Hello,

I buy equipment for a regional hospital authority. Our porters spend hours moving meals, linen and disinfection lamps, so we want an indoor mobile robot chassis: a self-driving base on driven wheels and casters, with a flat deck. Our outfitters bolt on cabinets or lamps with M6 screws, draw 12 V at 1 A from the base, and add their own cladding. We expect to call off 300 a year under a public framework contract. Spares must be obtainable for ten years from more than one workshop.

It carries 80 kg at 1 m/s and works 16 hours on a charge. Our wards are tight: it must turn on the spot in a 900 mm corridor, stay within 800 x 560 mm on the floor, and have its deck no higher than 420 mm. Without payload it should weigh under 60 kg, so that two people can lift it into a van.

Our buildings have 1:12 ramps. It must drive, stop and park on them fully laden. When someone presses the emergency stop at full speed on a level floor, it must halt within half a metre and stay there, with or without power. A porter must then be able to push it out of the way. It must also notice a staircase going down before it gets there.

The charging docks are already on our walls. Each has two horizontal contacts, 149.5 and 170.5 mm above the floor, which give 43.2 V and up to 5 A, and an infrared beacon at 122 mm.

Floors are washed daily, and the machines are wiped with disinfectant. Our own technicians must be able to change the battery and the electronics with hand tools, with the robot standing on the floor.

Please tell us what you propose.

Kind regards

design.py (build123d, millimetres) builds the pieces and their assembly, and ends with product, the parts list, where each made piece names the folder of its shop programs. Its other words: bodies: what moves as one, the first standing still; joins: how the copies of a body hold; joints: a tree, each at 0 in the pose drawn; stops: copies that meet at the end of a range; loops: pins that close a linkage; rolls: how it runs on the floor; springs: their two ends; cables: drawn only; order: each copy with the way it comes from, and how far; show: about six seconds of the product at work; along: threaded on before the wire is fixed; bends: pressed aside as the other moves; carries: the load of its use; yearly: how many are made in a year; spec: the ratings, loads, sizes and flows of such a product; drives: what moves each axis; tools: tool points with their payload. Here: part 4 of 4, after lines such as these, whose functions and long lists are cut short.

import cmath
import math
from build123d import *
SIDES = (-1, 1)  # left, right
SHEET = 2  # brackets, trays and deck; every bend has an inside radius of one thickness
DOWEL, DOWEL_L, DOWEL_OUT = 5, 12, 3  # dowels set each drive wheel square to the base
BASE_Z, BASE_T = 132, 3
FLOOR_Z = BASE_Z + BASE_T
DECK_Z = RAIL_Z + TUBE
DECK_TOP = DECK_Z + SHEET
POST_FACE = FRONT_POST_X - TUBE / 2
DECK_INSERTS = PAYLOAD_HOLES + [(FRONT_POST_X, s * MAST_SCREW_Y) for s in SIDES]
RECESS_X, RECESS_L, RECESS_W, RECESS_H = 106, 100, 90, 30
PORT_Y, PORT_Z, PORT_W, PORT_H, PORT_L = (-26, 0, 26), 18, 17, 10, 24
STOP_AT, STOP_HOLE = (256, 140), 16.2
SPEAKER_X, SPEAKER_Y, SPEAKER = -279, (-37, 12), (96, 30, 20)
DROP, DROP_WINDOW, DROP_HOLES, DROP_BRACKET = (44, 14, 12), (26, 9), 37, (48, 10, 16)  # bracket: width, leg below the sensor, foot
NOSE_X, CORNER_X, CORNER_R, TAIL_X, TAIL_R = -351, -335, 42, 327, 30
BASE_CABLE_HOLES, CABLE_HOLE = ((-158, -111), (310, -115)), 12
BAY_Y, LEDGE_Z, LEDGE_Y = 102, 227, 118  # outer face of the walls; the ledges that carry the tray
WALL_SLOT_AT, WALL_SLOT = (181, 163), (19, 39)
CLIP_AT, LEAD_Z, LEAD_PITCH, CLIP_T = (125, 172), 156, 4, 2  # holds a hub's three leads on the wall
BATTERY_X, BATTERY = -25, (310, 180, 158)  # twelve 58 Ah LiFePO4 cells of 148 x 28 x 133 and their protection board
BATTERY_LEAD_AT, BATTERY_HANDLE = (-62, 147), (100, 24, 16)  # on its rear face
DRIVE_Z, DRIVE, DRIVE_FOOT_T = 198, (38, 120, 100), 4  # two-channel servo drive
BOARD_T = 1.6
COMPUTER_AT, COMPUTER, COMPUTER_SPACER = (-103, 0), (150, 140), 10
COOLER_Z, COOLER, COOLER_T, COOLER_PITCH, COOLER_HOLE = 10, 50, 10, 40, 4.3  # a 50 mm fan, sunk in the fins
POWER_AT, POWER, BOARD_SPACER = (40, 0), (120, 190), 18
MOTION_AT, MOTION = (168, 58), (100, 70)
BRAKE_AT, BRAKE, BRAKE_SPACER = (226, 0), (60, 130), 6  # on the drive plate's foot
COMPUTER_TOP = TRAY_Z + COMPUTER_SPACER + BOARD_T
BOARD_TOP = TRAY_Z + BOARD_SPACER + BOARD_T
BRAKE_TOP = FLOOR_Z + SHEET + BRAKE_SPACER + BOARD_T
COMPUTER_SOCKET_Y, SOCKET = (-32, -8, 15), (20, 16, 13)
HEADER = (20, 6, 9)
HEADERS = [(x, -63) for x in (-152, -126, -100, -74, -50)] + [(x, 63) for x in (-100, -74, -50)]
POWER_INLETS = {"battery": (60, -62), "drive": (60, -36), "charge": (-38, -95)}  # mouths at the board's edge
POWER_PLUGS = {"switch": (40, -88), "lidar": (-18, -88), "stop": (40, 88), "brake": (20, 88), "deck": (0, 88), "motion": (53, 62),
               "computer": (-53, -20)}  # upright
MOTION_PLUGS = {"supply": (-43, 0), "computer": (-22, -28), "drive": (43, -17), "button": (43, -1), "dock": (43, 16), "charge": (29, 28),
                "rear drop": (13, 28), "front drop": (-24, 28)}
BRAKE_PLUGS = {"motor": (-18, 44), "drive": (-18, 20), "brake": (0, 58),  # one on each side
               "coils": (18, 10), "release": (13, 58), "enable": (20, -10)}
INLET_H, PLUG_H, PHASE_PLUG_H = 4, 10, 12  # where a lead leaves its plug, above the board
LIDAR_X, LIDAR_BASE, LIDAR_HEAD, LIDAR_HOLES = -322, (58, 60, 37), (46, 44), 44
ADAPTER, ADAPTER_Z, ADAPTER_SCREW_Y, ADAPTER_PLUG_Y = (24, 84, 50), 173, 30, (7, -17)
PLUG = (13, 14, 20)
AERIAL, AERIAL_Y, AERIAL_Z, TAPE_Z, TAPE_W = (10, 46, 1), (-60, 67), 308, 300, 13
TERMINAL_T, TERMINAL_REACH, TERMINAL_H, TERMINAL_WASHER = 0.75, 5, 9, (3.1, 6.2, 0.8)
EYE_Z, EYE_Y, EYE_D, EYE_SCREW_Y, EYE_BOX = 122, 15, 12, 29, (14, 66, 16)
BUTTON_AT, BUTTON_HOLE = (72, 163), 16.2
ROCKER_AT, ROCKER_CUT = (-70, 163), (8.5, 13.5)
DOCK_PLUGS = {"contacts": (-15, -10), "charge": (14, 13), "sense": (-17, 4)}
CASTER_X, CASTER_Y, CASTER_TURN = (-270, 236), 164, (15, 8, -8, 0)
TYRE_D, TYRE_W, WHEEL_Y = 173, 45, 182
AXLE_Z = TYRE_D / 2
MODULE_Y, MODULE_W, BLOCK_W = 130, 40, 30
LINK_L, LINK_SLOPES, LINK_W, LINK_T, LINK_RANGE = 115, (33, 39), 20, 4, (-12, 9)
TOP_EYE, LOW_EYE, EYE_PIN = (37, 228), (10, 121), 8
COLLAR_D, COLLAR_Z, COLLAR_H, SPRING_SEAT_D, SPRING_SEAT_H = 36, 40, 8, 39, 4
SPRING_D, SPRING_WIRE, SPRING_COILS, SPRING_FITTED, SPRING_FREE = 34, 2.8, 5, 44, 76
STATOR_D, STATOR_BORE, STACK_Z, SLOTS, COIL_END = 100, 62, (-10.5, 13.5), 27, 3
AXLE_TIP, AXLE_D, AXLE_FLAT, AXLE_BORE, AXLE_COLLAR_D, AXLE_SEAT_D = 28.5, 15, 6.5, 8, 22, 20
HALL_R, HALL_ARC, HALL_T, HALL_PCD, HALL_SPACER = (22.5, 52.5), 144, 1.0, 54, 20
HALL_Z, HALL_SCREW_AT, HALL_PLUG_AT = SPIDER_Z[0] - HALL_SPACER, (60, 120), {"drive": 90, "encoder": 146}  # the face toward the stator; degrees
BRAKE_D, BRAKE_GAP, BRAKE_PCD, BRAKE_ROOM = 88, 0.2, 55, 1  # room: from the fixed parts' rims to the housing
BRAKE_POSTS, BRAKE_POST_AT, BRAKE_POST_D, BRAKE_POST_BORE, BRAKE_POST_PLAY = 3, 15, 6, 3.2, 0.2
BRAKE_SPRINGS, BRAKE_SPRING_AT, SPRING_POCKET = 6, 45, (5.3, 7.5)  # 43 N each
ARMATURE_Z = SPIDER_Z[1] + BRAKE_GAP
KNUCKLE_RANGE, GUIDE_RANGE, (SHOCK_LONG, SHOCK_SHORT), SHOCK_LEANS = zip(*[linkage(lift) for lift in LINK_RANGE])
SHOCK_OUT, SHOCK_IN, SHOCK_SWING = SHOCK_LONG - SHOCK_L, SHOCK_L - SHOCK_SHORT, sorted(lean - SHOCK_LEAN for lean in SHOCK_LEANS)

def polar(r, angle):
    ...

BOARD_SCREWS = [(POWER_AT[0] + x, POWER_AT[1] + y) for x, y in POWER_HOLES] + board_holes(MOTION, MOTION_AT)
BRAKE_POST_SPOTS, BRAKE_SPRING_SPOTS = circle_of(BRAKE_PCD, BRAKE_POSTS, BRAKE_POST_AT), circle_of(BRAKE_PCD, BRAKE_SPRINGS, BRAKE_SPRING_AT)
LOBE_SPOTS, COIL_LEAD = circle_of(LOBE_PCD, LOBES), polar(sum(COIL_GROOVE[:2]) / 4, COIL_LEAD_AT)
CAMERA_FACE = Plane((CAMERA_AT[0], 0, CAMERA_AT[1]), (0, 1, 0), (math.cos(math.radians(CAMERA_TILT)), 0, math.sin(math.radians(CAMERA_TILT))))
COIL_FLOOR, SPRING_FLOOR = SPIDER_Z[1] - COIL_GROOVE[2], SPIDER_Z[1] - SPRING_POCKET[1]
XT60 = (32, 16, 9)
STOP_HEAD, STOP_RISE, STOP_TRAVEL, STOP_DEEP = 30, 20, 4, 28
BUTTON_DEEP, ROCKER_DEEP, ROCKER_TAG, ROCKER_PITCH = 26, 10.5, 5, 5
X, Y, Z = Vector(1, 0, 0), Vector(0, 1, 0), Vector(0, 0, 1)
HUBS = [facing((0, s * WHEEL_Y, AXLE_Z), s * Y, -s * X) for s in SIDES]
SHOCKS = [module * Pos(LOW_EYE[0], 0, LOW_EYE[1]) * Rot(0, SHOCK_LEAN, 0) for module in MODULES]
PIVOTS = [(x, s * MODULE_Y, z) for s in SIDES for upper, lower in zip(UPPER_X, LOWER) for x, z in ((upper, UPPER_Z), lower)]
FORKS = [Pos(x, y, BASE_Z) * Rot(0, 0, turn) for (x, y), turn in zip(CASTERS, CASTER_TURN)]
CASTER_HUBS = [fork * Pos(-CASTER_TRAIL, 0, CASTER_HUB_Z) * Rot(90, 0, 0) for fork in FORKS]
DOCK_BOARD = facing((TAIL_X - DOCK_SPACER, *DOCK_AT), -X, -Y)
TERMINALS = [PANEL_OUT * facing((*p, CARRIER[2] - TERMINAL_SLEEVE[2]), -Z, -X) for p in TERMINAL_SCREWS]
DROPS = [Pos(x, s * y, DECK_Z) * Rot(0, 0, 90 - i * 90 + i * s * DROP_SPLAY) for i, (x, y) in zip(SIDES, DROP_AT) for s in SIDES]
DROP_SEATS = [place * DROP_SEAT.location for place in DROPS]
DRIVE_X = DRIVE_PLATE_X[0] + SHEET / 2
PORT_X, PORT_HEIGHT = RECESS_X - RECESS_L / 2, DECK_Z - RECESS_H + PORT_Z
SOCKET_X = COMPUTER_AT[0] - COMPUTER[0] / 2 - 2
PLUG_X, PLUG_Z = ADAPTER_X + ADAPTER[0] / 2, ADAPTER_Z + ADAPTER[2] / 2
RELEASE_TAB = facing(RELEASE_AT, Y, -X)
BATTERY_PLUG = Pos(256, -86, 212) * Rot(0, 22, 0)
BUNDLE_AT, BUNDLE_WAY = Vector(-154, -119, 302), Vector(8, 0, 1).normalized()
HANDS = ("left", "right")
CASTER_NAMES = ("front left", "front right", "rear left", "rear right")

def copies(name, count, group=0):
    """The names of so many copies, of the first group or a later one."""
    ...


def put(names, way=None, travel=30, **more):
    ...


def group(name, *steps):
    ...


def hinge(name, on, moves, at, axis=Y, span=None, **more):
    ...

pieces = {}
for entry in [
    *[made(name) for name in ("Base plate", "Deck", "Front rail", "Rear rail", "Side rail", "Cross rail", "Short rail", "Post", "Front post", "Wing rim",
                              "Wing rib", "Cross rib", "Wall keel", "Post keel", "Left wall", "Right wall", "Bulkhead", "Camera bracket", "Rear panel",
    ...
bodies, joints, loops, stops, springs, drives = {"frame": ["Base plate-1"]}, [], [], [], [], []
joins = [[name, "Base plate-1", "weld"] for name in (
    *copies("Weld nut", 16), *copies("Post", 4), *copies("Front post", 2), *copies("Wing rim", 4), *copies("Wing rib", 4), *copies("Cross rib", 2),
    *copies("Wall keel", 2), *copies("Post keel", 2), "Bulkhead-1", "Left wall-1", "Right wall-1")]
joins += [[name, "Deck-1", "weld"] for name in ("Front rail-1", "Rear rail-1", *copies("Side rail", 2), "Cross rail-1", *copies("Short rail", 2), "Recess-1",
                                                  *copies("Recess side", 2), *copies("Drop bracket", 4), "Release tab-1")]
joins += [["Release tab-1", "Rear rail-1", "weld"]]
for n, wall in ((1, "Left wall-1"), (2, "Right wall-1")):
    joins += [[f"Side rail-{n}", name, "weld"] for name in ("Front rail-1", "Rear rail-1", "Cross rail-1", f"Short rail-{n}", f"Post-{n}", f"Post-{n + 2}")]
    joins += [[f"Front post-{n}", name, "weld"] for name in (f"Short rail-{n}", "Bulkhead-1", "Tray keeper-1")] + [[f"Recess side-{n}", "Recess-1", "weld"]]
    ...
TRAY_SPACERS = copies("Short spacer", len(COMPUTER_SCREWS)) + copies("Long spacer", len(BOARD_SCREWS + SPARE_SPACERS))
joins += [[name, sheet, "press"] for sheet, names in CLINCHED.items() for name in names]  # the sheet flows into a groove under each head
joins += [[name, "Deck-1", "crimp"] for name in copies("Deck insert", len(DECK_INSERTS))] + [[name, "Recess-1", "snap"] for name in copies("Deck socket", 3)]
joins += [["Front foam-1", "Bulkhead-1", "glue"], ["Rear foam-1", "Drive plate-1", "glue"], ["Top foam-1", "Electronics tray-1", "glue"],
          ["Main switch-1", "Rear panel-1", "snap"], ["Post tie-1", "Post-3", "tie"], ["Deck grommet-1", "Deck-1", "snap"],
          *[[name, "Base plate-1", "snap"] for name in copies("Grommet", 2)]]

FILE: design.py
for k, (hand, s) in enumerate(zip(HANDS, SIDES)):
    def own(*names):
        return [f"{name}-{k + 1}" for name in names]

    for j, place in enumerate(("front", "rear")):
        pair = 2 * k + j
        bodies[f"{hand} {place} links"] = [*copies("Link", 2, pair), *copies("Pivot pin", 2, pair), *copies("Link washer", 4, pair),
                                           *copies("Link screw", 4, pair)]
        joins += [[name, own("Pivot block")[0], "press"] for name in copies("Bush", 2, 2 * pair)]
        joins += [[name, own("Axle block")[0], "press"] for name in copies("Bush", 2, 2 * pair + 1)]
    bodies[f"{hand} axle"] = [*own("Axle block", "Axle clamp", "Eye pin", "Axle", "Stator carrier", "Stator core", "Stator winding", "Hall board", "Encoder",
                                   "Wave washer", "Outer bearing inner ring", "Inner bearing inner ring", "Brake coil", "Brake plate"),
                              *copies("Brake post", BRAKE_POSTS, k), *copies("Brake plate screw", BRAKE_POSTS, k), *copies("Brake spring", BRAKE_SPRINGS, k),
                              *copies("Hall spacer", 2, k), *copies("Hall screw", 2, k), *copies("Hall latch", 3, k),
                              *copies("Clamp washer", 4, k), *copies("Clamp screw", 4, k), *copies("Bush", 2, 4 * k + 1), *copies("Bush", 2, 4 * k + 3)]
    bodies[f"{hand} wheel"] = [*own("Hub housing", "Magnet ring", "Hub cover", "Hub cap", "Encoder magnet", "Rim ring", "Tyre", "Shaft seal",
                                    "Outer bearing outer ring", "Inner bearing outer ring", "Brake disc"),
                               *copies("Ring screw", 6, k), *copies("Cover screw", 6, k), *copies("Cap screw", 3, k), *copies("Brake lining", 2, k)]
    bodies[f"{hand} armature"] = own("Brake armature")
    bodies[f"{hand} shock rod"] = own("Shock rod", "Bump rubber", "Spring")
    bodies[f"{hand} shock body"] = own("Shock body", "Shock collar")
    joins += [[*own(a, b), how] for a, b, how in (
        ("Outer lug", "Strap", "weld"), ("Inner lug", "Strap", "weld"),
        ("Eye pin", "Axle block", "press"),  # a light drive fit, m6 in H7; the rear links cover both its ends
        ("Stator carrier", "Axle", "press"), ("Stator core", "Stator carrier", "press"), ("Encoder", "Axle", "glue"),
        ("Outer bearing outer ring", "Hub housing", "press"),
        ("Inner bearing outer ring", "Hub cover", "press"), ("Shaft seal", "Hub cover", "press"), ("Magnet ring", "Hub housing", "glue"),
        ("Encoder magnet", "Hub cap", "glue"),
        ("Brake coil", "Stator carrier", "glue"),  # potted in epoxy
        ("Tyre", "Hub housing", "press"))]  # stretched on, then clamped by the rim ring
    joins += [[latch, *own(name), how] for latch in copies("Hall latch", 3, k) for name, how in (("Hall board", "solder"), ("Stator core", "glue"))]
    # Phenolic film, cured in a press between stops that hold the size over both linings within 0.02
    joins += [[lining, *own("Brake disc"), "glue"] for lining in copies("Brake lining", 2, k)]
    dowels = zip(copies("Foot dowel", 2, k) + copies("Strap dowel", 3, k), own("Front upright", "Rear upright", "Pivot block", "Pivot block", "Rear upright"))
    joins += [[pin, block, "press"] for pin, block in dowels]  # m6 in H7

    y, shock = s * MODULE_Y, SHOCKS[k]
    top_eye, low_eye = (TOP_EYE[0], y, TOP_EYE[1]), (LOW_EYE[0], y, LOW_EYE[1])
    joints += [
        hinge(f"{hand} suspension", "frame", f"{hand} front links", PIVOTS[4 * k], -Y, LINK_RANGE, holds_by="load"),
        hinge(f"{hand} knuckle", f"{hand} front links", f"{hand} axle", PIVOTS[4 * k + 1], Y, KNUCKLE_RANGE),
        hinge(f"{hand} guide", "frame", f"{hand} rear links", PIVOTS[4 * k + 2], -Y, GUIDE_RANGE),
        hinge(f"{hand} shock swing", "frame", f"{hand} shock rod", top_eye, Y, SHOCK_SWING),
        {"name": f"{hand} shock stroke", "type": "slide", "on": f"{hand} shock rod", "moves": f"{hand} shock body", "at": list(low_eye),
         "axis": list(Plane(shock).z_dir), "range": [-SHOCK_OUT, SHOCK_IN]},
        {"name": f"{hand} brake", "type": "slide", "on": f"{hand} axle", "moves": f"{hand} armature",
         "at": list((HUBS[k] * Pos(0, 0, ARMATURE_Z)).position), "axis": list(-s * Y), "range": [0, BRAKE_GAP]},
        hinge(f"{hand} wheel", f"{hand} axle", f"{hand} wheel", HUBS[k].position, -Y, after={f"{hand} brake": BRAKE_GAP})]
    loops += [{"between": [f"{hand} rear links", f"{hand} axle"], "at": list(PIVOTS[4 * k + 3]), "axis": list(Y)},
              {"between": [f"{hand} shock body", f"{hand} axle"], "at": list(low_eye), "axis": list(Y)}]
    stops += [{"joint": f"{hand} suspension", "at": end, "between": own("Shock rod", "Shock body")} for end in LINK_RANGE]
    stops += [{"joint": f"{hand} brake", "at": end, "between": [*own("Brake armature"), met]}
              for end, met in ((0, copies("Brake lining", 2, k)[0]), (BRAKE_GAP, *own("Stator carrier")))]
    for name, spot in zip(copies("Brake spring", BRAKE_SPRINGS, k), BRAKE_SPRING_SPOTS):
        seats = [list((HUBS[k] * Pos(*spot, z)).position) for z in (SPRING_FLOOR, ARMATURE_Z)]
        springs.append({"copy": name, "from": [f"{hand} axle", seats[0]], "to": [f"{hand} armature", seats[1]]})
    seats = [list((shock * Pos(0, 0, COLLAR_Z + COLLAR_H + z)).position) for z in (0, SPRING_FITTED)]
    springs.append({"copy": own("Spring")[0], "from": [f"{hand} shock body", seats[0]], "to": [f"{hand} shock rod", seats[1]]})
    drives.append({"joint": f"{hand} wheel", "by": own("Stator core", "Magnet ring"), "rated": 6, "peak": 18, "brake": True,
                   "speed": round(math.degrees(2000 / TYRE_D))})  # 1 m/s

for k, name in enumerate(CASTER_NAMES):
    bodies[f"{name} fork"] = [f"Caster {part}-{k + 1}" for part in ("fork", "axle", "nut", "sleeve")] + copies("Caster guard", 2, k)
    bodies[f"{name} caster"] = [f"Caster wheel-{k + 1}", f"Caster tread-{k + 1}"]
    joints += [hinge(f"{name} swivel", "frame", f"{name} fork", FORKS[k].position, Z),
               hinge(f"{name} caster", f"{name} fork", f"{name} caster", CASTER_HUBS[k].position, Plane(CASTER_HUBS[k]).z_dir)]
bodies["fan"] = ["Fan rotor-1"]
joints.append(hinge("fan", "frame", "fan", (*COMPUTER_AT, COMPUTER_TOP + COOLER_Z), Z))
bodies["stop button"] = ["Stop button head-1"]
joints.append({"name": "stop button", "type": "slide", "on": "frame", "moves": "stop button", "at": [*STOP_AT, DECK_TOP + STOP_RISE], "axis": list(-Z),
               "range": [0, STOP_TRAVEL]})

def module_steps(k):
    """One side's suspension, built on the bench."""
    hand, out, n, along = HANDS[k], SIDES[k] * Y, k + 1, Plane(SHOCKS[k]).z_dir
    bushes, links, washers, screws = (copies(name, count, k) for name, count in (("Bush", 8), ("Link", 4), ("Link washer", 8), ("Link screw", 8)))
    feet, dowels = copies("Foot dowel", 2, k), copies("Strap dowel", 3, k)
    return group(
        f"{hand} suspension",
        put(f"Strap-{n}"), put([f"Outer lug-{n}", f"Inner lug-{n}"], -Z),
        group(f"{hand} pivot block", put(f"Pivot block-{n}"), put(bushes[0::4], -Y), put(bushes[1::4], Y), put(dowels[:2], Z, 15)),
        put(f"@{hand} pivot block", -Z),
        group(f"{hand} front upright", put(f"Front upright-{n}"), put(feet[0], -Z, 15)), put(f"@{hand} front upright", -X),
        group(f"{hand} rear upright", put(f"Rear upright-{n}"), put(feet[1], -Z, 15), put(dowels[2], Z, 15)), put(f"@{hand} rear upright", -Z),
        put(copies("Strap washer", 8, k), Z, 10), put(copies("Strap screw", 8, k), Z),
        group(f"{hand} axle block", put(f"Axle block-{n}"), put(bushes[2::4], -Y), put(bushes[3::4], Y),
              group(f"{hand} shock", put([f"Shock body-{n}", f"Shock rod-{n}", f"Bump rubber-{n}"]), put(f"Spring-{n}", -along, 110),
                    put(f"Shock collar-{n}", -along, 60)),
              put(f"@{hand} shock", along), put(f"Eye pin-{n}", out, 35)),
        put(f"@{hand} axle block", -along, 40), put(f"Eye screw-{n}", out, 45), put(f"Eye nut-{n}", -out, 12),
        put(copies("Pivot pin", 4, k), out, 45),
        *[put(some[f::2], way * Y, 15) for f, way in enumerate(SIDES) for some in (links, washers, screws)])


def hub_steps(k):
    """Each bearing is pressed by its outer ring onto a shoulder, and slides over the axle. The stator is wired and tested complete;
    a hand press holds it by the axle, on centre against the magnets' pull, and lowers it into the housing, which is turned until
    the brake disc's lobes drop into their pockets. A gauge centres the disc on the armature's rim while the brake plate is screwed down."""
    hand, out, n = HANDS[k], SIDES[k] * Y, k + 1
    return group(
        f"{hand} hub",
        put(f"Hub housing-{n}"), put([f"Outer bearing inner ring-{n}", f"Outer bearing outer ring-{n}"], -out, 50), put(f"Magnet ring-{n}", -out, 40),
        group(f"{hand} stator", put([f"Stator core-{n}", f"Stator winding-{n}"]), put(f"Stator carrier-{n}", out), put(f"Axle-{n}", -out, 50),
              put(copies("Hall spacer", 2, k), -out), put(copies("Hall latch", 3, k), -out, 10), put(f"Hall board-{n}", -out),
              put(copies("Hall screw", 2, k), -out, 10), put(f"Brake coil-{n}", out), put(copies("Brake spring", BRAKE_SPRINGS, k), out, 15),
              put(f"Brake armature-{n}", out), put(copies("Brake post", BRAKE_POSTS, k), out, 15),
              group(f"{hand} brake disc", put(f"Brake disc-{n}"), *[put(name, way * out, 10) for name, way in zip(copies("Brake lining", 2, k), SIDES)]),
              put(f"@{hand} brake disc", out), put(f"Brake plate-{n}", out), put(copies("Brake plate screw", BRAKE_POSTS, k), out, 20),
              put(f"Encoder-{n}", out), put(f"Wave washer-{n}", out, 20)),
        put(f"@{hand} stator", -out, 60),
        group(f"{hand} cover", put(f"Hub cover-{n}"), put([f"Inner bearing inner ring-{n}", f"Inner bearing outer ring-{n}"], out),
              put(f"Shaft seal-{n}", -out)),
        put(f"@{hand} cover", -out, 65), put(copies("Cover screw", 6, k), -out, 15),
        group(f"{hand} cap", put(f"Hub cap-{n}"), put(f"Encoder magnet-{n}", -out)), put(f"@{hand} cap", out),
        put(copies("Cap screw", 3, k), out, 15), put(f"Tyre-{n}", out, 60), put(f"Rim ring-{n}", out), put(copies("Ring screw", 6, k), out, 15))


def drop_steps(k):
    """The sensor comes in from the side, between the rails."""
    seat, s = Plane(DROP_SEATS[k]), SIDES[k % 2]
    inward, end = seat.x_dir * -s * math.copysign(1, seat.x_dir.Y), SIDES[k // 2]
    return [put(f"Drop sensor-{k + 1}", path=[list(seat.z_dir * 2), list(inward * 55), [0, 0, -40], [end * 150, 0, 0]]),
            put(copies("Drop screw", 2, k), -seat.z_dir, 12)]


order = [
    # Nuts are clinched into the loose sheets; then the frame is welded in its jig, and powder coated before its rivet nuts are set
    put("Base plate-1"), put(copies("Weld nut", 16), Z), put(copies("Wall keel", 2) + copies("Post keel", 2), -Z),
    *[step for k, (hand, s) in enumerate(zip(HANDS, SIDES)) for step in (
        group(f"{hand} wall", put(f"{hand.title()} wall-1"), put(f"Clip nut-{k + 1}", -s * Y, 10)), put(f"@{hand} wall", Z))],
    put("Bulkhead-1", Z, 100), put(copies("Wing rib", 4), Z), put(copies("Cross rib", 2), Z), put(copies("Wing rim", 4), Z),
    put(copies("Post", 4) + copies("Front post", 2), Z), put("Tray stand-1", Z, 130), put("Tray keeper-1", Z, 60),
    group("top frame", put("Deck-1"), put(copies("Speaker nut", 4), -Z, 10), put("Recess-1", -Z), put(copies("Recess side", 2), -Z, 40),
          put(copies("Side rail", 2), -Z), put(["Front rail-1", "Rear rail-1", "Cross rail-1", *copies("Short rail", 2)], -Z, 40),
          put([*copies("Drop bracket", 4), "Release tab-1"], -Z, 40)),
    put("@top frame", Z), put(copies("Deck insert", len(DECK_INSERTS)), Z), put(copies("Post insert", 4), -X, 15),
    *[step for k, name in enumerate(CASTER_NAMES) for step in (
        put([f"Caster {part}-{k + 1}" for part in ("plate", "fork", "axle", "nut", "sleeve", "wheel", "tread")] + copies("Caster guard", 2, k), -Z),
        put(copies("Caster bolt", 4, k), -Z, 18))],
    *[step for k in range(len(DROPS)) for step in drop_steps(k)],
    group("camera bracket", put("Camera bracket-1"), put(copies("Camera stud", 2), CAMERA_FACE.z_dir, 12)), put("@camera bracket", -X),
    put(copies("Camera screw", 4), -X, 15),
    put("Front foam-1", X, 540),
    *[put(f"{place} foam-{k + 1}", path=[[0, -s * 40, 0], [540, 0, 0]]) for place in ("Corner", "Side") for k, s in enumerate(SIDES)],
    *[step for k, (hand, s) in enumerate(zip(HANDS, SIDES)) for step in (
        module_steps(k), put(f"@{hand} suspension", path=[[0, 0, DOWEL_OUT + 1], [16, 0, 0], [0, s * 3, 0], [0, 0, 66], [42, 0, 0], [0, s * 150, 0]]),
        put(copies("Foot washer", 4, k), -Z, 10), put(copies("Foot screw", 4, k), -Z, 20),
        hub_steps(k), put(f"@{hand} hub", -Z, 100), put(f"Axle clamp-{k + 1}", -Z),
        put(copies("Clamp washer", 4, k), -Z, 10), put(copies("Clamp screw", 4, k), -Z, 28),
        put(f"Lead clip-{k + 1}", s * Y), put(f"Clip screw-{k + 1}", s * Y, 12))],
    group("lidar", put("Lidar tray-1"), put(copies("Plate nut", 2), -Z, 10), put(["Lidar base-1", "Lidar head-1"], Z), put(copies("Sensor screw", 4), -Z, 12),
          put("Adapter plate-1", Z), put(copies("Plate screw", 2), Z, 12), put("Lidar adapter-1", X), put(copies("Adapter screw", 2), -X, 10),
          put(copies("Plug", 2), Z, 15)),
    put("@lidar", -X, 160), put(copies("Lidar tray screw", 4), -Z, 12), put([*copies("Grommet", 2), "Deck grommet-1"], Z, 10),
    put(["Left aerial-1", "Right aerial-1"], -X), put(copies("Tape", 2), -X),
    put(["Stop button body-1", "Stop button head-1"], Z, 40), put("Stop button nut-1", -Z, 40), put(copies("Deck socket", 3), X),
    put(copies("Speaker", 2), Z), put(copies("Speaker screw", 4), Z, 25), put("Release button-1", Y), put("Release button nut-1", -Y),

    # Tray, battery, drive plate and rear panel slide in from the rear of the finished chassis, and come out again for service
    group("electronics", put("Electronics tray-1"), put(TRAY_SPACERS, -Z, 25), put(copies("Tray nut", 2), Z, 10), put("Top foam-1", -Z),
          put(["Computer board-1", "Computer heat sink-1", *copies("Computer socket", 3), *copies("Computer header", len(HEADERS))], Z),
          put(["Fan frame-1", "Fan rotor-1"], Z), put(copies("Fan screw", 4), Z, 20),
          put(["Power board-1", "Motion board-1"], Z), put(copies("Computer screw", 4) + copies("Board screw", len(BOARD_SCREWS)), Z, 10)),
    put("@electronics", X, 540), put(copies("Tray screw", 2), -Z, 110), put("Battery-1", X, 520),
    group("drive plate", put("Drive plate-1"), put(copies("Drive nut", 4), -X, 10), put(copies("Drive plate nut", 4), Z, 10),
          put(copies("Brake spacer", 4), -Z, 12), put("Servo drive-1", X, 120), put(copies("Drive screw", 4), X, 12),
          put("Brake board-1", Z), put(copies("Brake screw", 4), Z, 10), put("Rear foam-1", -X)),
    put("@drive plate", X, 250), put(copies("Drive plate screw", 4), -Z, 12),
    group("rear panel", put("Rear panel-1"), put(copies("Carrier nut", 2), -X, 10), put(copies("Rear panel nut", 2), Z, 10),
          group("contacts", put("Contact carrier-1"), put(copies("Contact", 2), X), put(copies("Contact washer", 4), -X, 12),
                put(copies("Contact screw", 4), -X, 12), put(copies("Terminal sleeve", 2), -X, 10), put(copies("Ring terminal", 2), -X, 10),
                put(copies("Terminal washer", 2), -X, 12), put(copies("Terminal screw", 2), -X, 15)),
          put("@contacts", X), put(copies("Carrier screw", 2), X, 12), put("Dock receiver-1", -X), put(copies("Receiver screw", 2), X, 10),
          put("Start button-1", X), put("Start button nut-1", -X), put("Main switch-1", X),
          put(copies("Dock spacer", 2), -X), put(copies("Spacer screw", 2), X, 12), put("Dock board-1", -X), put(copies("Dock screw", 2), -X, 10)),
    put("@rear panel", X, 60), put(copies("Rear panel screw", 2), -Z, 12),
    put("Battery plug-1", X, 100), put("Post tie-1", in_place="tied"), put("Bundle tie-1", in_place="tied"),
]


def run(d, *corners, body="frame", bend=40):
    """The points of a cable along these corners, each rounded to the bend's radius or as wide as its neighbours allow."""
    points = [Vector(p) for p in corners]
    ways = [(b - a).normalized() for a, b in zip(points, points[1:])]
    turns = [0, *[math.tan(math.radians(a.get_angle(b)) / 2) for a, b in zip(ways, ways[1:])], 0]
    room = [(b - a).length / max(t + u, 1e-6) for a, b, t, u in zip(points, points[1:], turns, turns[1:])]
    through = [(points[0], ways[0])]
    for k in range(1, len(ways)):
        back = turns[k] * min(max(bend, 3.2 * d), room[k - 1], room[k])
        through += [(points[k] - ways[k - 1] * back, ways[k - 1]), (points[k] + ways[k] * back, ways[k])]
    through.append((points[-1], ways[-1]))
    apart = [now for now, after in zip(through, through[1:]) if (after[0] - now[0]).length > 0.3] + through[-1:]
    return [[body, [round(v, 2) for v in p], [round(v, 4) for v in way]] for p, way in apart]


def lead(d, *corners, colour="black", bend=40):
    return {"d": d, "finish": f"{colour} rubber", "through": run(d, *corners, bend=bend)}


def above(at, plug, z, top=BOARD_TOP + PLUG_H):
    """A plug's place, and the corner over it."""
    x, y = at[0] + plug[0], at[1] + plug[1]
    return [(x, y, top), (x, y, z)]


def power(name, z=343):
    return above(POWER_AT, POWER_PLUGS[name], z)


def motion(name, z=343):
    return above(MOTION_AT, MOTION_PLUGS[name], z)


def brake(name, z, s=1):
    x, y = BRAKE_PLUGS[name]
    return above(BRAKE_AT, (x, s * y), z, BRAKE_TOP + PLUG_H)


def phases(name, s, z):
    x, y = BRAKE_PLUGS[name]
    return above(BRAKE_AT, (x, s * y), z, BRAKE_TOP + PHASE_PLUG_H)


def drop(k):
    """Where a drop sensor's lead leaves its inner end, and the corner in front of it."""
    inward = -SIDES[k % 2] * SIDES[k // 2]
    return [(DROP_SEATS[k] * Pos(inward * (DROP[0] / 2 - 7 + more), 0, 9)).position for more in (0, 20)]


def over_header(k, z=343):
    return [(*HEADERS[k], COMPUTER_TOP + HEADER[2]), (*HEADERS[k], z)]


def inlet(name, way, reach, aside=Vector()):
    """An inlet's mouth, and the corner in front of it."""
    mouth = Vector(*POWER_AT, BOARD_TOP + INLET_H) + Vector(POWER_INLETS[name]) + aside
    return [mouth, mouth + way * reach]


def front_socket(k, reach):
    y, z = COMPUTER_SOCKET_Y[k], COMPUTER_TOP + SOCKET[2] / 2
    return [(SOCKET_X + 6, y, z), (SOCKET_X - reach, y, z)]


def dock(name, reach):
    return [(DOCK_BOARD * Pos(*DOCK_PLUGS[name], BOARD_T + 12 + more)).position for more in (0, reach)]


def tied(dy, dz):
    """Through the tie of the three front leads."""
    return [BUNDLE_AT + Vector(0, dy, dz) + BUNDLE_WAY * along for along in (-22, 0, 18)]


def hub_lead(k, d, inside, rise, *ending, turn=96):
    """From inside the motor, out of its axle, and with a slack loop up along the wall and in through its slot."""
    s, hand, z = SIDES[k], HANDS[k], AXLE_Z + inside[-1][1]
    points = [(HUBS[k] * Pos(*p)).position for p in inside]
    lane, high = s * (BAY_Y + CLIP_T + LEAD_PITCH / 2), LEAD_Z + rise
    moving = run(d, *points, (points[-1].X, s * turn, z), (16, s * turn, z), body=f"{hand} axle", bend=0)
    fixed = run(d, (70 - rise, lane, BASE_Z - 12), (54 - rise, lane, high), (CLIP_AT[0], lane, high), (WALL_SLOT_AT[0], lane, high), *ending, bend=0)
    return {"d": d, "finish": "black rubber", "through": moving + fixed}


# The electrics
# Rail       Source                                                  Volts  Amps  Feeds
# battery    pack, XT60 pair, 25 A fuse on the power board           38.6   25    drive rail, and the two fuses below; 2 x 4 mm2
# drive      relay and two MOSFETs in series on the power board      38.6   20    servo drive; 2 x 2.5 mm2
# low power  3 A fuse on the power board                             38.6   2     three converters, all woken by the main switch; brakes
# brakes     low power rail; relay or release button, and a current  38.6   1.7   both brake coils in series, 1.7 A for 0.2 s and then 0.55 A;
#            regulator on the brake board                                         2 x 0.2 mm2 through each axle
# 12 V       converter on the power board                            12     3     computer and its fan, lidar, relay coils, drive's enable
# deck       converter of its own and 2 A fuse on the power board    12     1     deck socket
# 5 V        converter on the power board                            5      1     motion board, drop sensors, dock receiver
# charge     rear contacts; 7 A fuse, shunt and ideal diode on the   43.2   5     battery; 2 x 0.75 mm2
#            dock board; 7.5 A fuse on the power board
# Hub motors: servo drive, through the brake board's 16 A relays; 13 A at peak torque, 3 x 1 mm2 through each axle.
# Hall latches and encoders: servo drive's 5 V and inputs, one signal lead through each axle.
# Servo drive: CAN from the motion board. Motion board: serial line from the computer.
# The motion board's own tilt sensor tells it when to cap the speed at 0.3 m/s, down a ramp.
# Drop sensors, dock receiver, start button, and the dock board's contact voltage and charging current: inputs of the motion board.
# Lidar: 12 V from the power board; data through its adapter to the computer's USB. Fan: a header of the computer.
# Stop button, first contact: in series with the coils of the rail's relay and the brake relays, and with the drive's enable input.
# Second contact: in series with the MOSFETs' gates. They cut the current in 0.2 ms, so the relay opens without any 10 ms later.
# The motion board reads the button and the rail behind each of the two, finds one that has stuck, and closes them again, relay first,
# only when the start button is pressed. The computer stays on.
# Brake: with the stop pressed, the main switch off or a fuse blown, the brake relays fall back and short the motors' phases. That brakes
# at the tyres' grip, about 0.4 m from 1 m/s laden, and needs no supply. The holding brakes lose their current with them, and their springs
# close them: they hold the robot with its 80 kg on its rated gradient of 1:12. Their relay also needs the drive's brake output, so they
# open only once the motors hold. The release button opens them for as long as it is pressed, also with the stop pressed or the main
# switch off; the phases stay shorted, so that a robot which is being pushed can't run away.
POLES = ((1, "#b01824"), (-1, "black"))
PLUG_IN, PLUG_OUT = [(BATTERY_PLUG * Pos(s * XT60[0] / 2, 0, 0)).position for s in SIDES]
PLUG_WAY, DRIVE_BACK, DRIVE_PORT = Plane(BATTERY_PLUG).x_dir, DRIVE_X + DRIVE[0], (31.5, 238)
DRIVE_STRIP_Y = DRIVE[1] / 2 + 4
LID = Vector(BATTERY_X + BATTERY[0] / 2 + 12, BATTERY_LEAD_AT[0], FLOOR_Z + BATTERY_LEAD_AT[1])
LIDAR_BACK, PORT_BACK, SPEAKER_BACK = LIDAR_X + LIDAR_BASE[0] / 2, PORT_X - PORT_L, SPEAKER_X + SPEAKER[0] / 2
(LIDAR_HOLE_X, LIDAR_HOLE_Y), EYE_HOLE = BASE_CABLE_HOLES
SIGNAL_PLUG, ENCODER_PLUG = [polar(HALL_PCD / 2, angle) for angle in HALL_PLUG_AT.values()]
ENCODER_WAY = [(*ENCODER_PLUG, HALL_Z + 4), (*ENCODER_PLUG, -2), (-1, 17, -2), (0, 0, -2), (0, 0, AXLE_TIP)]
BRAKE_WAY = [(*COIL_LEAD, COIL_FLOOR), (*COIL_LEAD, -2), (1.5, 18, -2), (1.5, 1.7, -2)]
RELEASE_BACK = (RELEASE_TAB * Pos(0, 0, SHEET - BUTTON_DEEP)).position
cables = [
    # Hub motors: phases to the brake board and on to the drive, signal lead, and the encoder's lead to the Hall board
    *[hub_lead(k, 4, [(0, -STATOR_BORE / 2, 1.5), (0, -1.8, 1.5)], 0, (WALL_SLOT_AT[0], s * 80, LEAD_Z), (202, s * 78, 190), *phases("motor", s, 190)[::-1])
      for k, s in enumerate(SIDES)],
    *[lead(4, (WALL_SLOT_AT[0], s * DRIVE_STRIP_Y, 208), (WALL_SLOT_AT[0], s * 84, 208), (208, s * 84, 208), *phases("drive", s, 208)[::-1], bend=0)
      for s in SIDES],
    *[hub_lead(k, 3, [(*SIGNAL_PLUG, HALL_Z + 4), (*SIGNAL_PLUG, 1), (-1, 2.3, 1)], LEAD_PITCH, (WALL_SLOT_AT[0], s * DRIVE_STRIP_Y, LEAD_Z + LEAD_PITCH))
      for k, s in enumerate(SIDES)],
    *[{"d": 2, "finish": "grey rubber", "through": run(2, *[(hub * Pos(*p)).position for p in ENCODER_WAY], body=f"{hand} axle", bend=0)}
      for hand, hub in zip(HANDS, HUBS)],

    # Holding brakes: each coil's lead and the release button's, to the brake board
    *[hub_lead(k, 2, BRAKE_WAY, -LEAD_PITCH, (WALL_SLOT_AT[0], s * 84, LEAD_Z - LEAD_PITCH), (BRAKE_AT[0], s * 84, 170), *brake("brake", 170, s)[::-1], turn=92)
      for k, s in enumerate(SIDES)],
    lead(3, RELEASE_BACK, RELEASE_BACK - 24 * Y, RELEASE_BACK - (0, 24, 40), (276, 70, 200), *brake("release", 176)[::-1], bend=15),

    # Battery to its plug, to the power board, and on to the servo drive
    *[lead(4.5, LID + s * 4 * Y, LID + (21, s * 4, 0), (178, -86 + s * 3, 233 + s * 3), PLUG_IN - PLUG_WAY * 35 + s * 3.6 * Z,
           PLUG_IN + s * 3.6 * Z, colour=colour) for s, colour in POLES],
    *[lead(4.5, PLUG_OUT + s * 3.6 * Z, PLUG_OUT + PLUG_WAY * 19 + s * 3.6 * Z, (284, -122, 188 + s * 3), (262, -158 + s * 3, 160 + s * 3),
           (229 + s * 2.5, -160, 160 + s * 3), (229 + s * 2.5, -159, 222), (197 + s * 3, -135, 268 + s), (166 + s * 3, -110 + s * 2, 312 + s * 2),
           *inlet("battery", X, 48, s * 3.6 * Y)[::-1]) for s in SIDES],
    lead(6, *inlet("drive", X, 50), (205, -12, 322), (262, -12, 322), (262, -DRIVE_PORT[0], DRIVE_PORT[1]),
         (DRIVE_BACK, -DRIVE_PORT[0], DRIVE_PORT[1]), bend=25),

    # Charging: dock board to power board and to motion board, and the contacts to the dock board
    lead(4, *dock("charge", 20), (252, -125, 162), (246, -152, 154), (220, -162, 154), (220, -162, 215), (219, -152, 261), (171, -135, 267),
         (110, -120, 277), (54, -118, 304), *inlet("charge", -Y, 34)[::-1]),
    lead(2.5, *dock("sense", 14), (258, -30, 180), (258, 84, 200), (246, 92, 340), *motion("charge", 344)[::-1], bend=15),
    *[lead(2.5, *[(terminal * Pos(TERMINAL_REACH, 0, z)).position for z in (TERMINAL_H, 29)], (264, -24, 156 + s * 3),
           *[p + s * 2 * Y for p in dock("contacts", 12 + s)[::-1]], colour=colour) for terminal, (s, colour) in zip(TERMINALS[::-1], POLES)],

    # Stop button, the brake board's supplies, the drive's enable and brake output, main switch and start button
    lead(4, (*STOP_AT, DECK_TOP - STOP_DEEP - 4), (*STOP_AT, 324), (200, 124, 324), (125, 110, 346), *power("stop", 346)[::-1], bend=15),
    lead(4, *brake("coils", 200), (240, 60, 215), (240, 102, 300), (222, 106, 336), (110, 104, 338), *power("brake")[::-1], bend=15),
    lead(2.5, *brake("enable", DRIVE_PORT[1]), (DRIVE_BACK, BRAKE_PLUGS["enable"][1], DRIVE_PORT[1]), bend=15),
    *[lead(1.6, *[Vector(p) + s * ROCKER_PITCH / 2 * Z for p in ((TAIL_X + SHEET - ROCKER_DEEP - ROCKER_TAG, *ROCKER_AT), (296 + s, *ROCKER_AT))],
           *[Vector(p) + s * Y for p in ((296 + s, ROCKER_AT[0], 200), (252, 8, 255), (252, 8, 333), (150, -66, 333), (112, -84, 330),
                                         *power("switch", 340)[::-1])], colour=colour, bend=20) for s, colour in POLES],
    lead(3, (TAIL_X + SHEET - BUTTON_DEEP, *BUTTON_AT), (266, *BUTTON_AT), (250, BUTTON_AT[0], 343), *motion("button")[::-1], bend=20),

    # CAN, 5 V, the serial line, 12 V, the fan, and the three deck sockets
    lead(3, *motion("drive"), (245, DRIVE_PORT[0], 343), (245, *DRIVE_PORT), (DRIVE_BACK, *DRIVE_PORT), bend=20),
    lead(4, *power("motion", 346), *motion("supply", 346)[::-1]),
    lead(2.5, *motion("computer", 344), *over_header(7, 344)[::-1], colour="#d8b820", bend=12),
    lead(2.5, *power("computer", 341), (-40, -48, 341), (-125, -48, 338), *over_header(0, 336)[::-1], colour="#b01824", bend=12),
    lead(1.6, *[(COMPUTER_AT[0], -COOLER / 2 - y, COMPUTER_TOP + COOLER_Z + z) for y, z in ((0, 0.8), (3, 0.8), (3, 10))], *over_header(1, 333)[::-1], bend=0),
    lead(3, *power("deck", 344), (19, PORT_Y[0], 344), (19, PORT_Y[0], PORT_HEIGHT), (PORT_BACK, PORT_Y[0], PORT_HEIGHT)),
    *[lead(3, (PORT_BACK, y, PORT_HEIGHT), (20, y, PORT_HEIGHT), (20, y, 344), (-30, y + 10, 338), *over_header(k, 336)[::-1], bend=12)
      for y, k in zip(PORT_Y[1:], (5, 6))],

    # Dock receiver and drop sensors
    lead(3.5, (TAIL_X - EYE_BOX[0], 0, EYE_Z - 3), (296, 0, EYE_Z - 3), (296, -60, 114), (*EYE_HOLE, 114), (*EYE_HOLE, 152), (266, -168, 168),
         (237, -164, 168), (237, -164, 203), (254, -160, 237), (243, -135, 296), (218, -108, 322), (140, -104, 338), (106, -84, 345), (112, -6, 345),
         (185, 58, 345), *motion("dock", 345)[::-1]),
    *[lead(2.5, *drop(k), (-238, s * 30, 366), (-170, s * 30, 366), (-62, 50 + s * 2, 364), (-28, 62 + s * 2, 344), (22, 72 + s * 2, 344),
           (110, 74 + s * 2, 356), *[Vector(p) + s * 1.3 * X for p in motion("front drop", 356)[::-1]], bend=15) for k, s in enumerate(SIDES)],
    *[lead(2.5, *drop(k + 2), (196, 50 + s * 10, 364), *[Vector(p) + s * 1.3 * X for p in motion("rear drop", 360)[::-1]], bend=15)
      for k, s in enumerate(SIDES)],

    # Lidar: 12 V to its pale pigtail, its USB lead, data to its adapter and on to the computer; the aerials and the speakers
    lead(4, *power("lidar", 345), (-14, -56, 345), (-64, -54, 345), (-118, -75, 338), (-128, -108, 318), (-128, -106, 226), (LIDAR_HOLE_X - 6, -107, 180),
         *[(LIDAR_HOLE_X, LIDAR_HOLE_Y, z) for z in (152, 128, 112)], (-195, -62, 112), (-262, -62, 116)),
    lead(3, (-262, -62, 116), (-286, -62, 117), (-276, -44, 144), (-250, -22, 144), (-262, -18, 118), (LIDAR_BACK, -18, 118), colour="#9fb4bc"),
    lead(5, (LIDAR_BACK, 22, 128), (LIDAR_BACK + 22, 22, 128), (-292, 22, 200), (-273, 22, 252), (-252, 22, 292), *front_socket(2, 22)[::-1], bend=60),
    lead(5, (LIDAR_BACK, 5, 138), (-264, 5, 142), (-262, 5, 254), (PLUG_X - 8, ADAPTER_PLUG_Y[0], 254), (PLUG_X, ADAPTER_PLUG_Y[0], 228),
         (PLUG_X, ADAPTER_PLUG_Y[0], PLUG_Z + PLUG[2])),
    lead(4, (PLUG_X, ADAPTER_PLUG_Y[1], PLUG_Z + PLUG[2]), (PLUG_X, ADAPTER_PLUG_Y[1], 245), (-208, -8, 275), *front_socket(1, 28)[::-1]),
    *[lead(1.2, (POST_FACE - 1.6, y, AERIAL_Z - AERIAL[1] / 2 + 4), (POST_FACE - 7, y, 274), (-232, y - s * 26, 256), (-208, 26 + s * 2, 285),
           (-200, 32 + s * 2, 316), (SOCKET_X + 8, 32 + s * 2, COMPUTER_TOP + 0.6)) for s, y in zip(SIDES, AERIAL_Y)],
    lead(4, (SPEAKER_BACK, SPEAKER_Y[1] - 5, 394), (-215, SPEAKER_Y[1] - 5, 394), (-215, 10, 352), (-233, 16, 320), (-242, -30, 282),
         (-240, -84, 271), (-212, -112, 283), *tied(-1.2, -2), (-90, -114, 313), (-50, -100, 328), (-50, -86, 342), *over_header(4, 342)[::-1]),
    lead(4, (SPEAKER_BACK - 5, SPEAKER_Y[0] - 4, DECK_TOP + SPEAKER[2]), (-220, -32, 421), (-152, -26, 419), (-150, 4, 400), (-208, -4, 398),
         (-211, -2, 352), (-230, -32, 318), (-238, -60, 290), (-231, -104, 282), *tied(-1.2, 2), (-100, -112, 314), (-74, -100, 330),
         (-74, -86, 342), *over_header(3, 342)[::-1]),

    # Loose leads for the equipment on the deck
    lead(4, *over_header(2, 342), (-100, -88, 342), (-104, -106, 318), *tied(2.3, 0)[::-1], (-226, -92, 305), (-227, -43, 323), (-203, -9, 348),
         (-200, -9, 408), (-150, -24, 416), (-120, -2, 428), (-98, -20, 442), (-112, -42, 432), (-150, -30, 410), (-150, 6, 402), (-112, 0, 424),
         (-84, -10, 408), (-60, -10, DECK_TOP + 2), (-30, -10, DECK_TOP + 2), colour="#8c8c90"),
    lead(3, (PORT_X - 8, PORT_Y[2], PORT_HEIGHT), (74, PORT_Y[2], PORT_HEIGHT), (55, 26, 428), (92, 36, 468), (82, 20, 486), (49, 26, 458),
         (-36, 26, 417), (-105, 26, DECK_TOP + 1.5), (-140, 26, DECK_TOP + 1.5), bend=12),
    lead(3, (PORT_X - 8, PORT_Y[1], PORT_HEIGHT), (72, PORT_Y[1], PORT_HEIGHT), (53, 15, 416), (74, 15, 454), (162, 15, 494), (174, 15, 441),
         (135, 15, 392), (120, 15, DECK_Z - RECESS_H + 3.5), (90, 15, DECK_Z - RECESS_H + 3.5), bend=15),
]

product = {
    "name": "Indoor robot chassis with hub motors and casters",
    "yearly": 300,
    "pieces": pieces,
    "bodies": bodies,
    "joins": joins,
    "joints": joints,
    "loops": loops,
    "stops": stops,
    "bends": [[f"Bump rubber-{n}", f"Shock body-{n}"] for n in (1, 2)],
    "springs": springs,
    "drives": drives,
    "rolls": {"along": [-1, 0, 0], "wheels": [["left wheel", "Tyre-1"], ["right wheel", "Tyre-2"],
                                              *[[f"{name} caster", f"Caster tread-{k + 1}"] for k, name in enumerate(CASTER_NAMES)]]},
    "tools": [{"on": "Deck-1", "at": [0, 0, DECK_TOP], "payload_kg": 80}],
    "carries": [{"on": ["Deck-1"], "newtons": 800}],
    "cables": cables,
    "order": order,
    "show": [
        {"move": {f"{name} swivel": 180 - turn for name, turn in zip(CASTER_NAMES, CASTER_TURN)}, "seconds": 1},
        {"move": {f"{hand} brake": BRAKE_GAP for hand in HANDS}, "seconds": 0.2},
        {"move": {"roll": 500}, "seconds": 2},
        {"move": {"left suspension": LINK_RANGE[1]}, "seconds": 0.5},
        {"move": {"left suspension": 0, "right suspension": LINK_RANGE[1]}, "seconds": 0.5},
        {"move": {"right suspension": 0, **{f"{name} swivel": 0 for name in CASTER_NAMES}}, "seconds": 1},
        {"move": {"roll": 0}, "seconds": 2},
        {"move": {f"{hand} brake": 0 for hand in HANDS}, "seconds": 0.2},
    ],
    "spec": {"size": [704, 470, 397], "grams": 53000, "volts": 38.6, "watts": 110, "run_hours": 16},
}
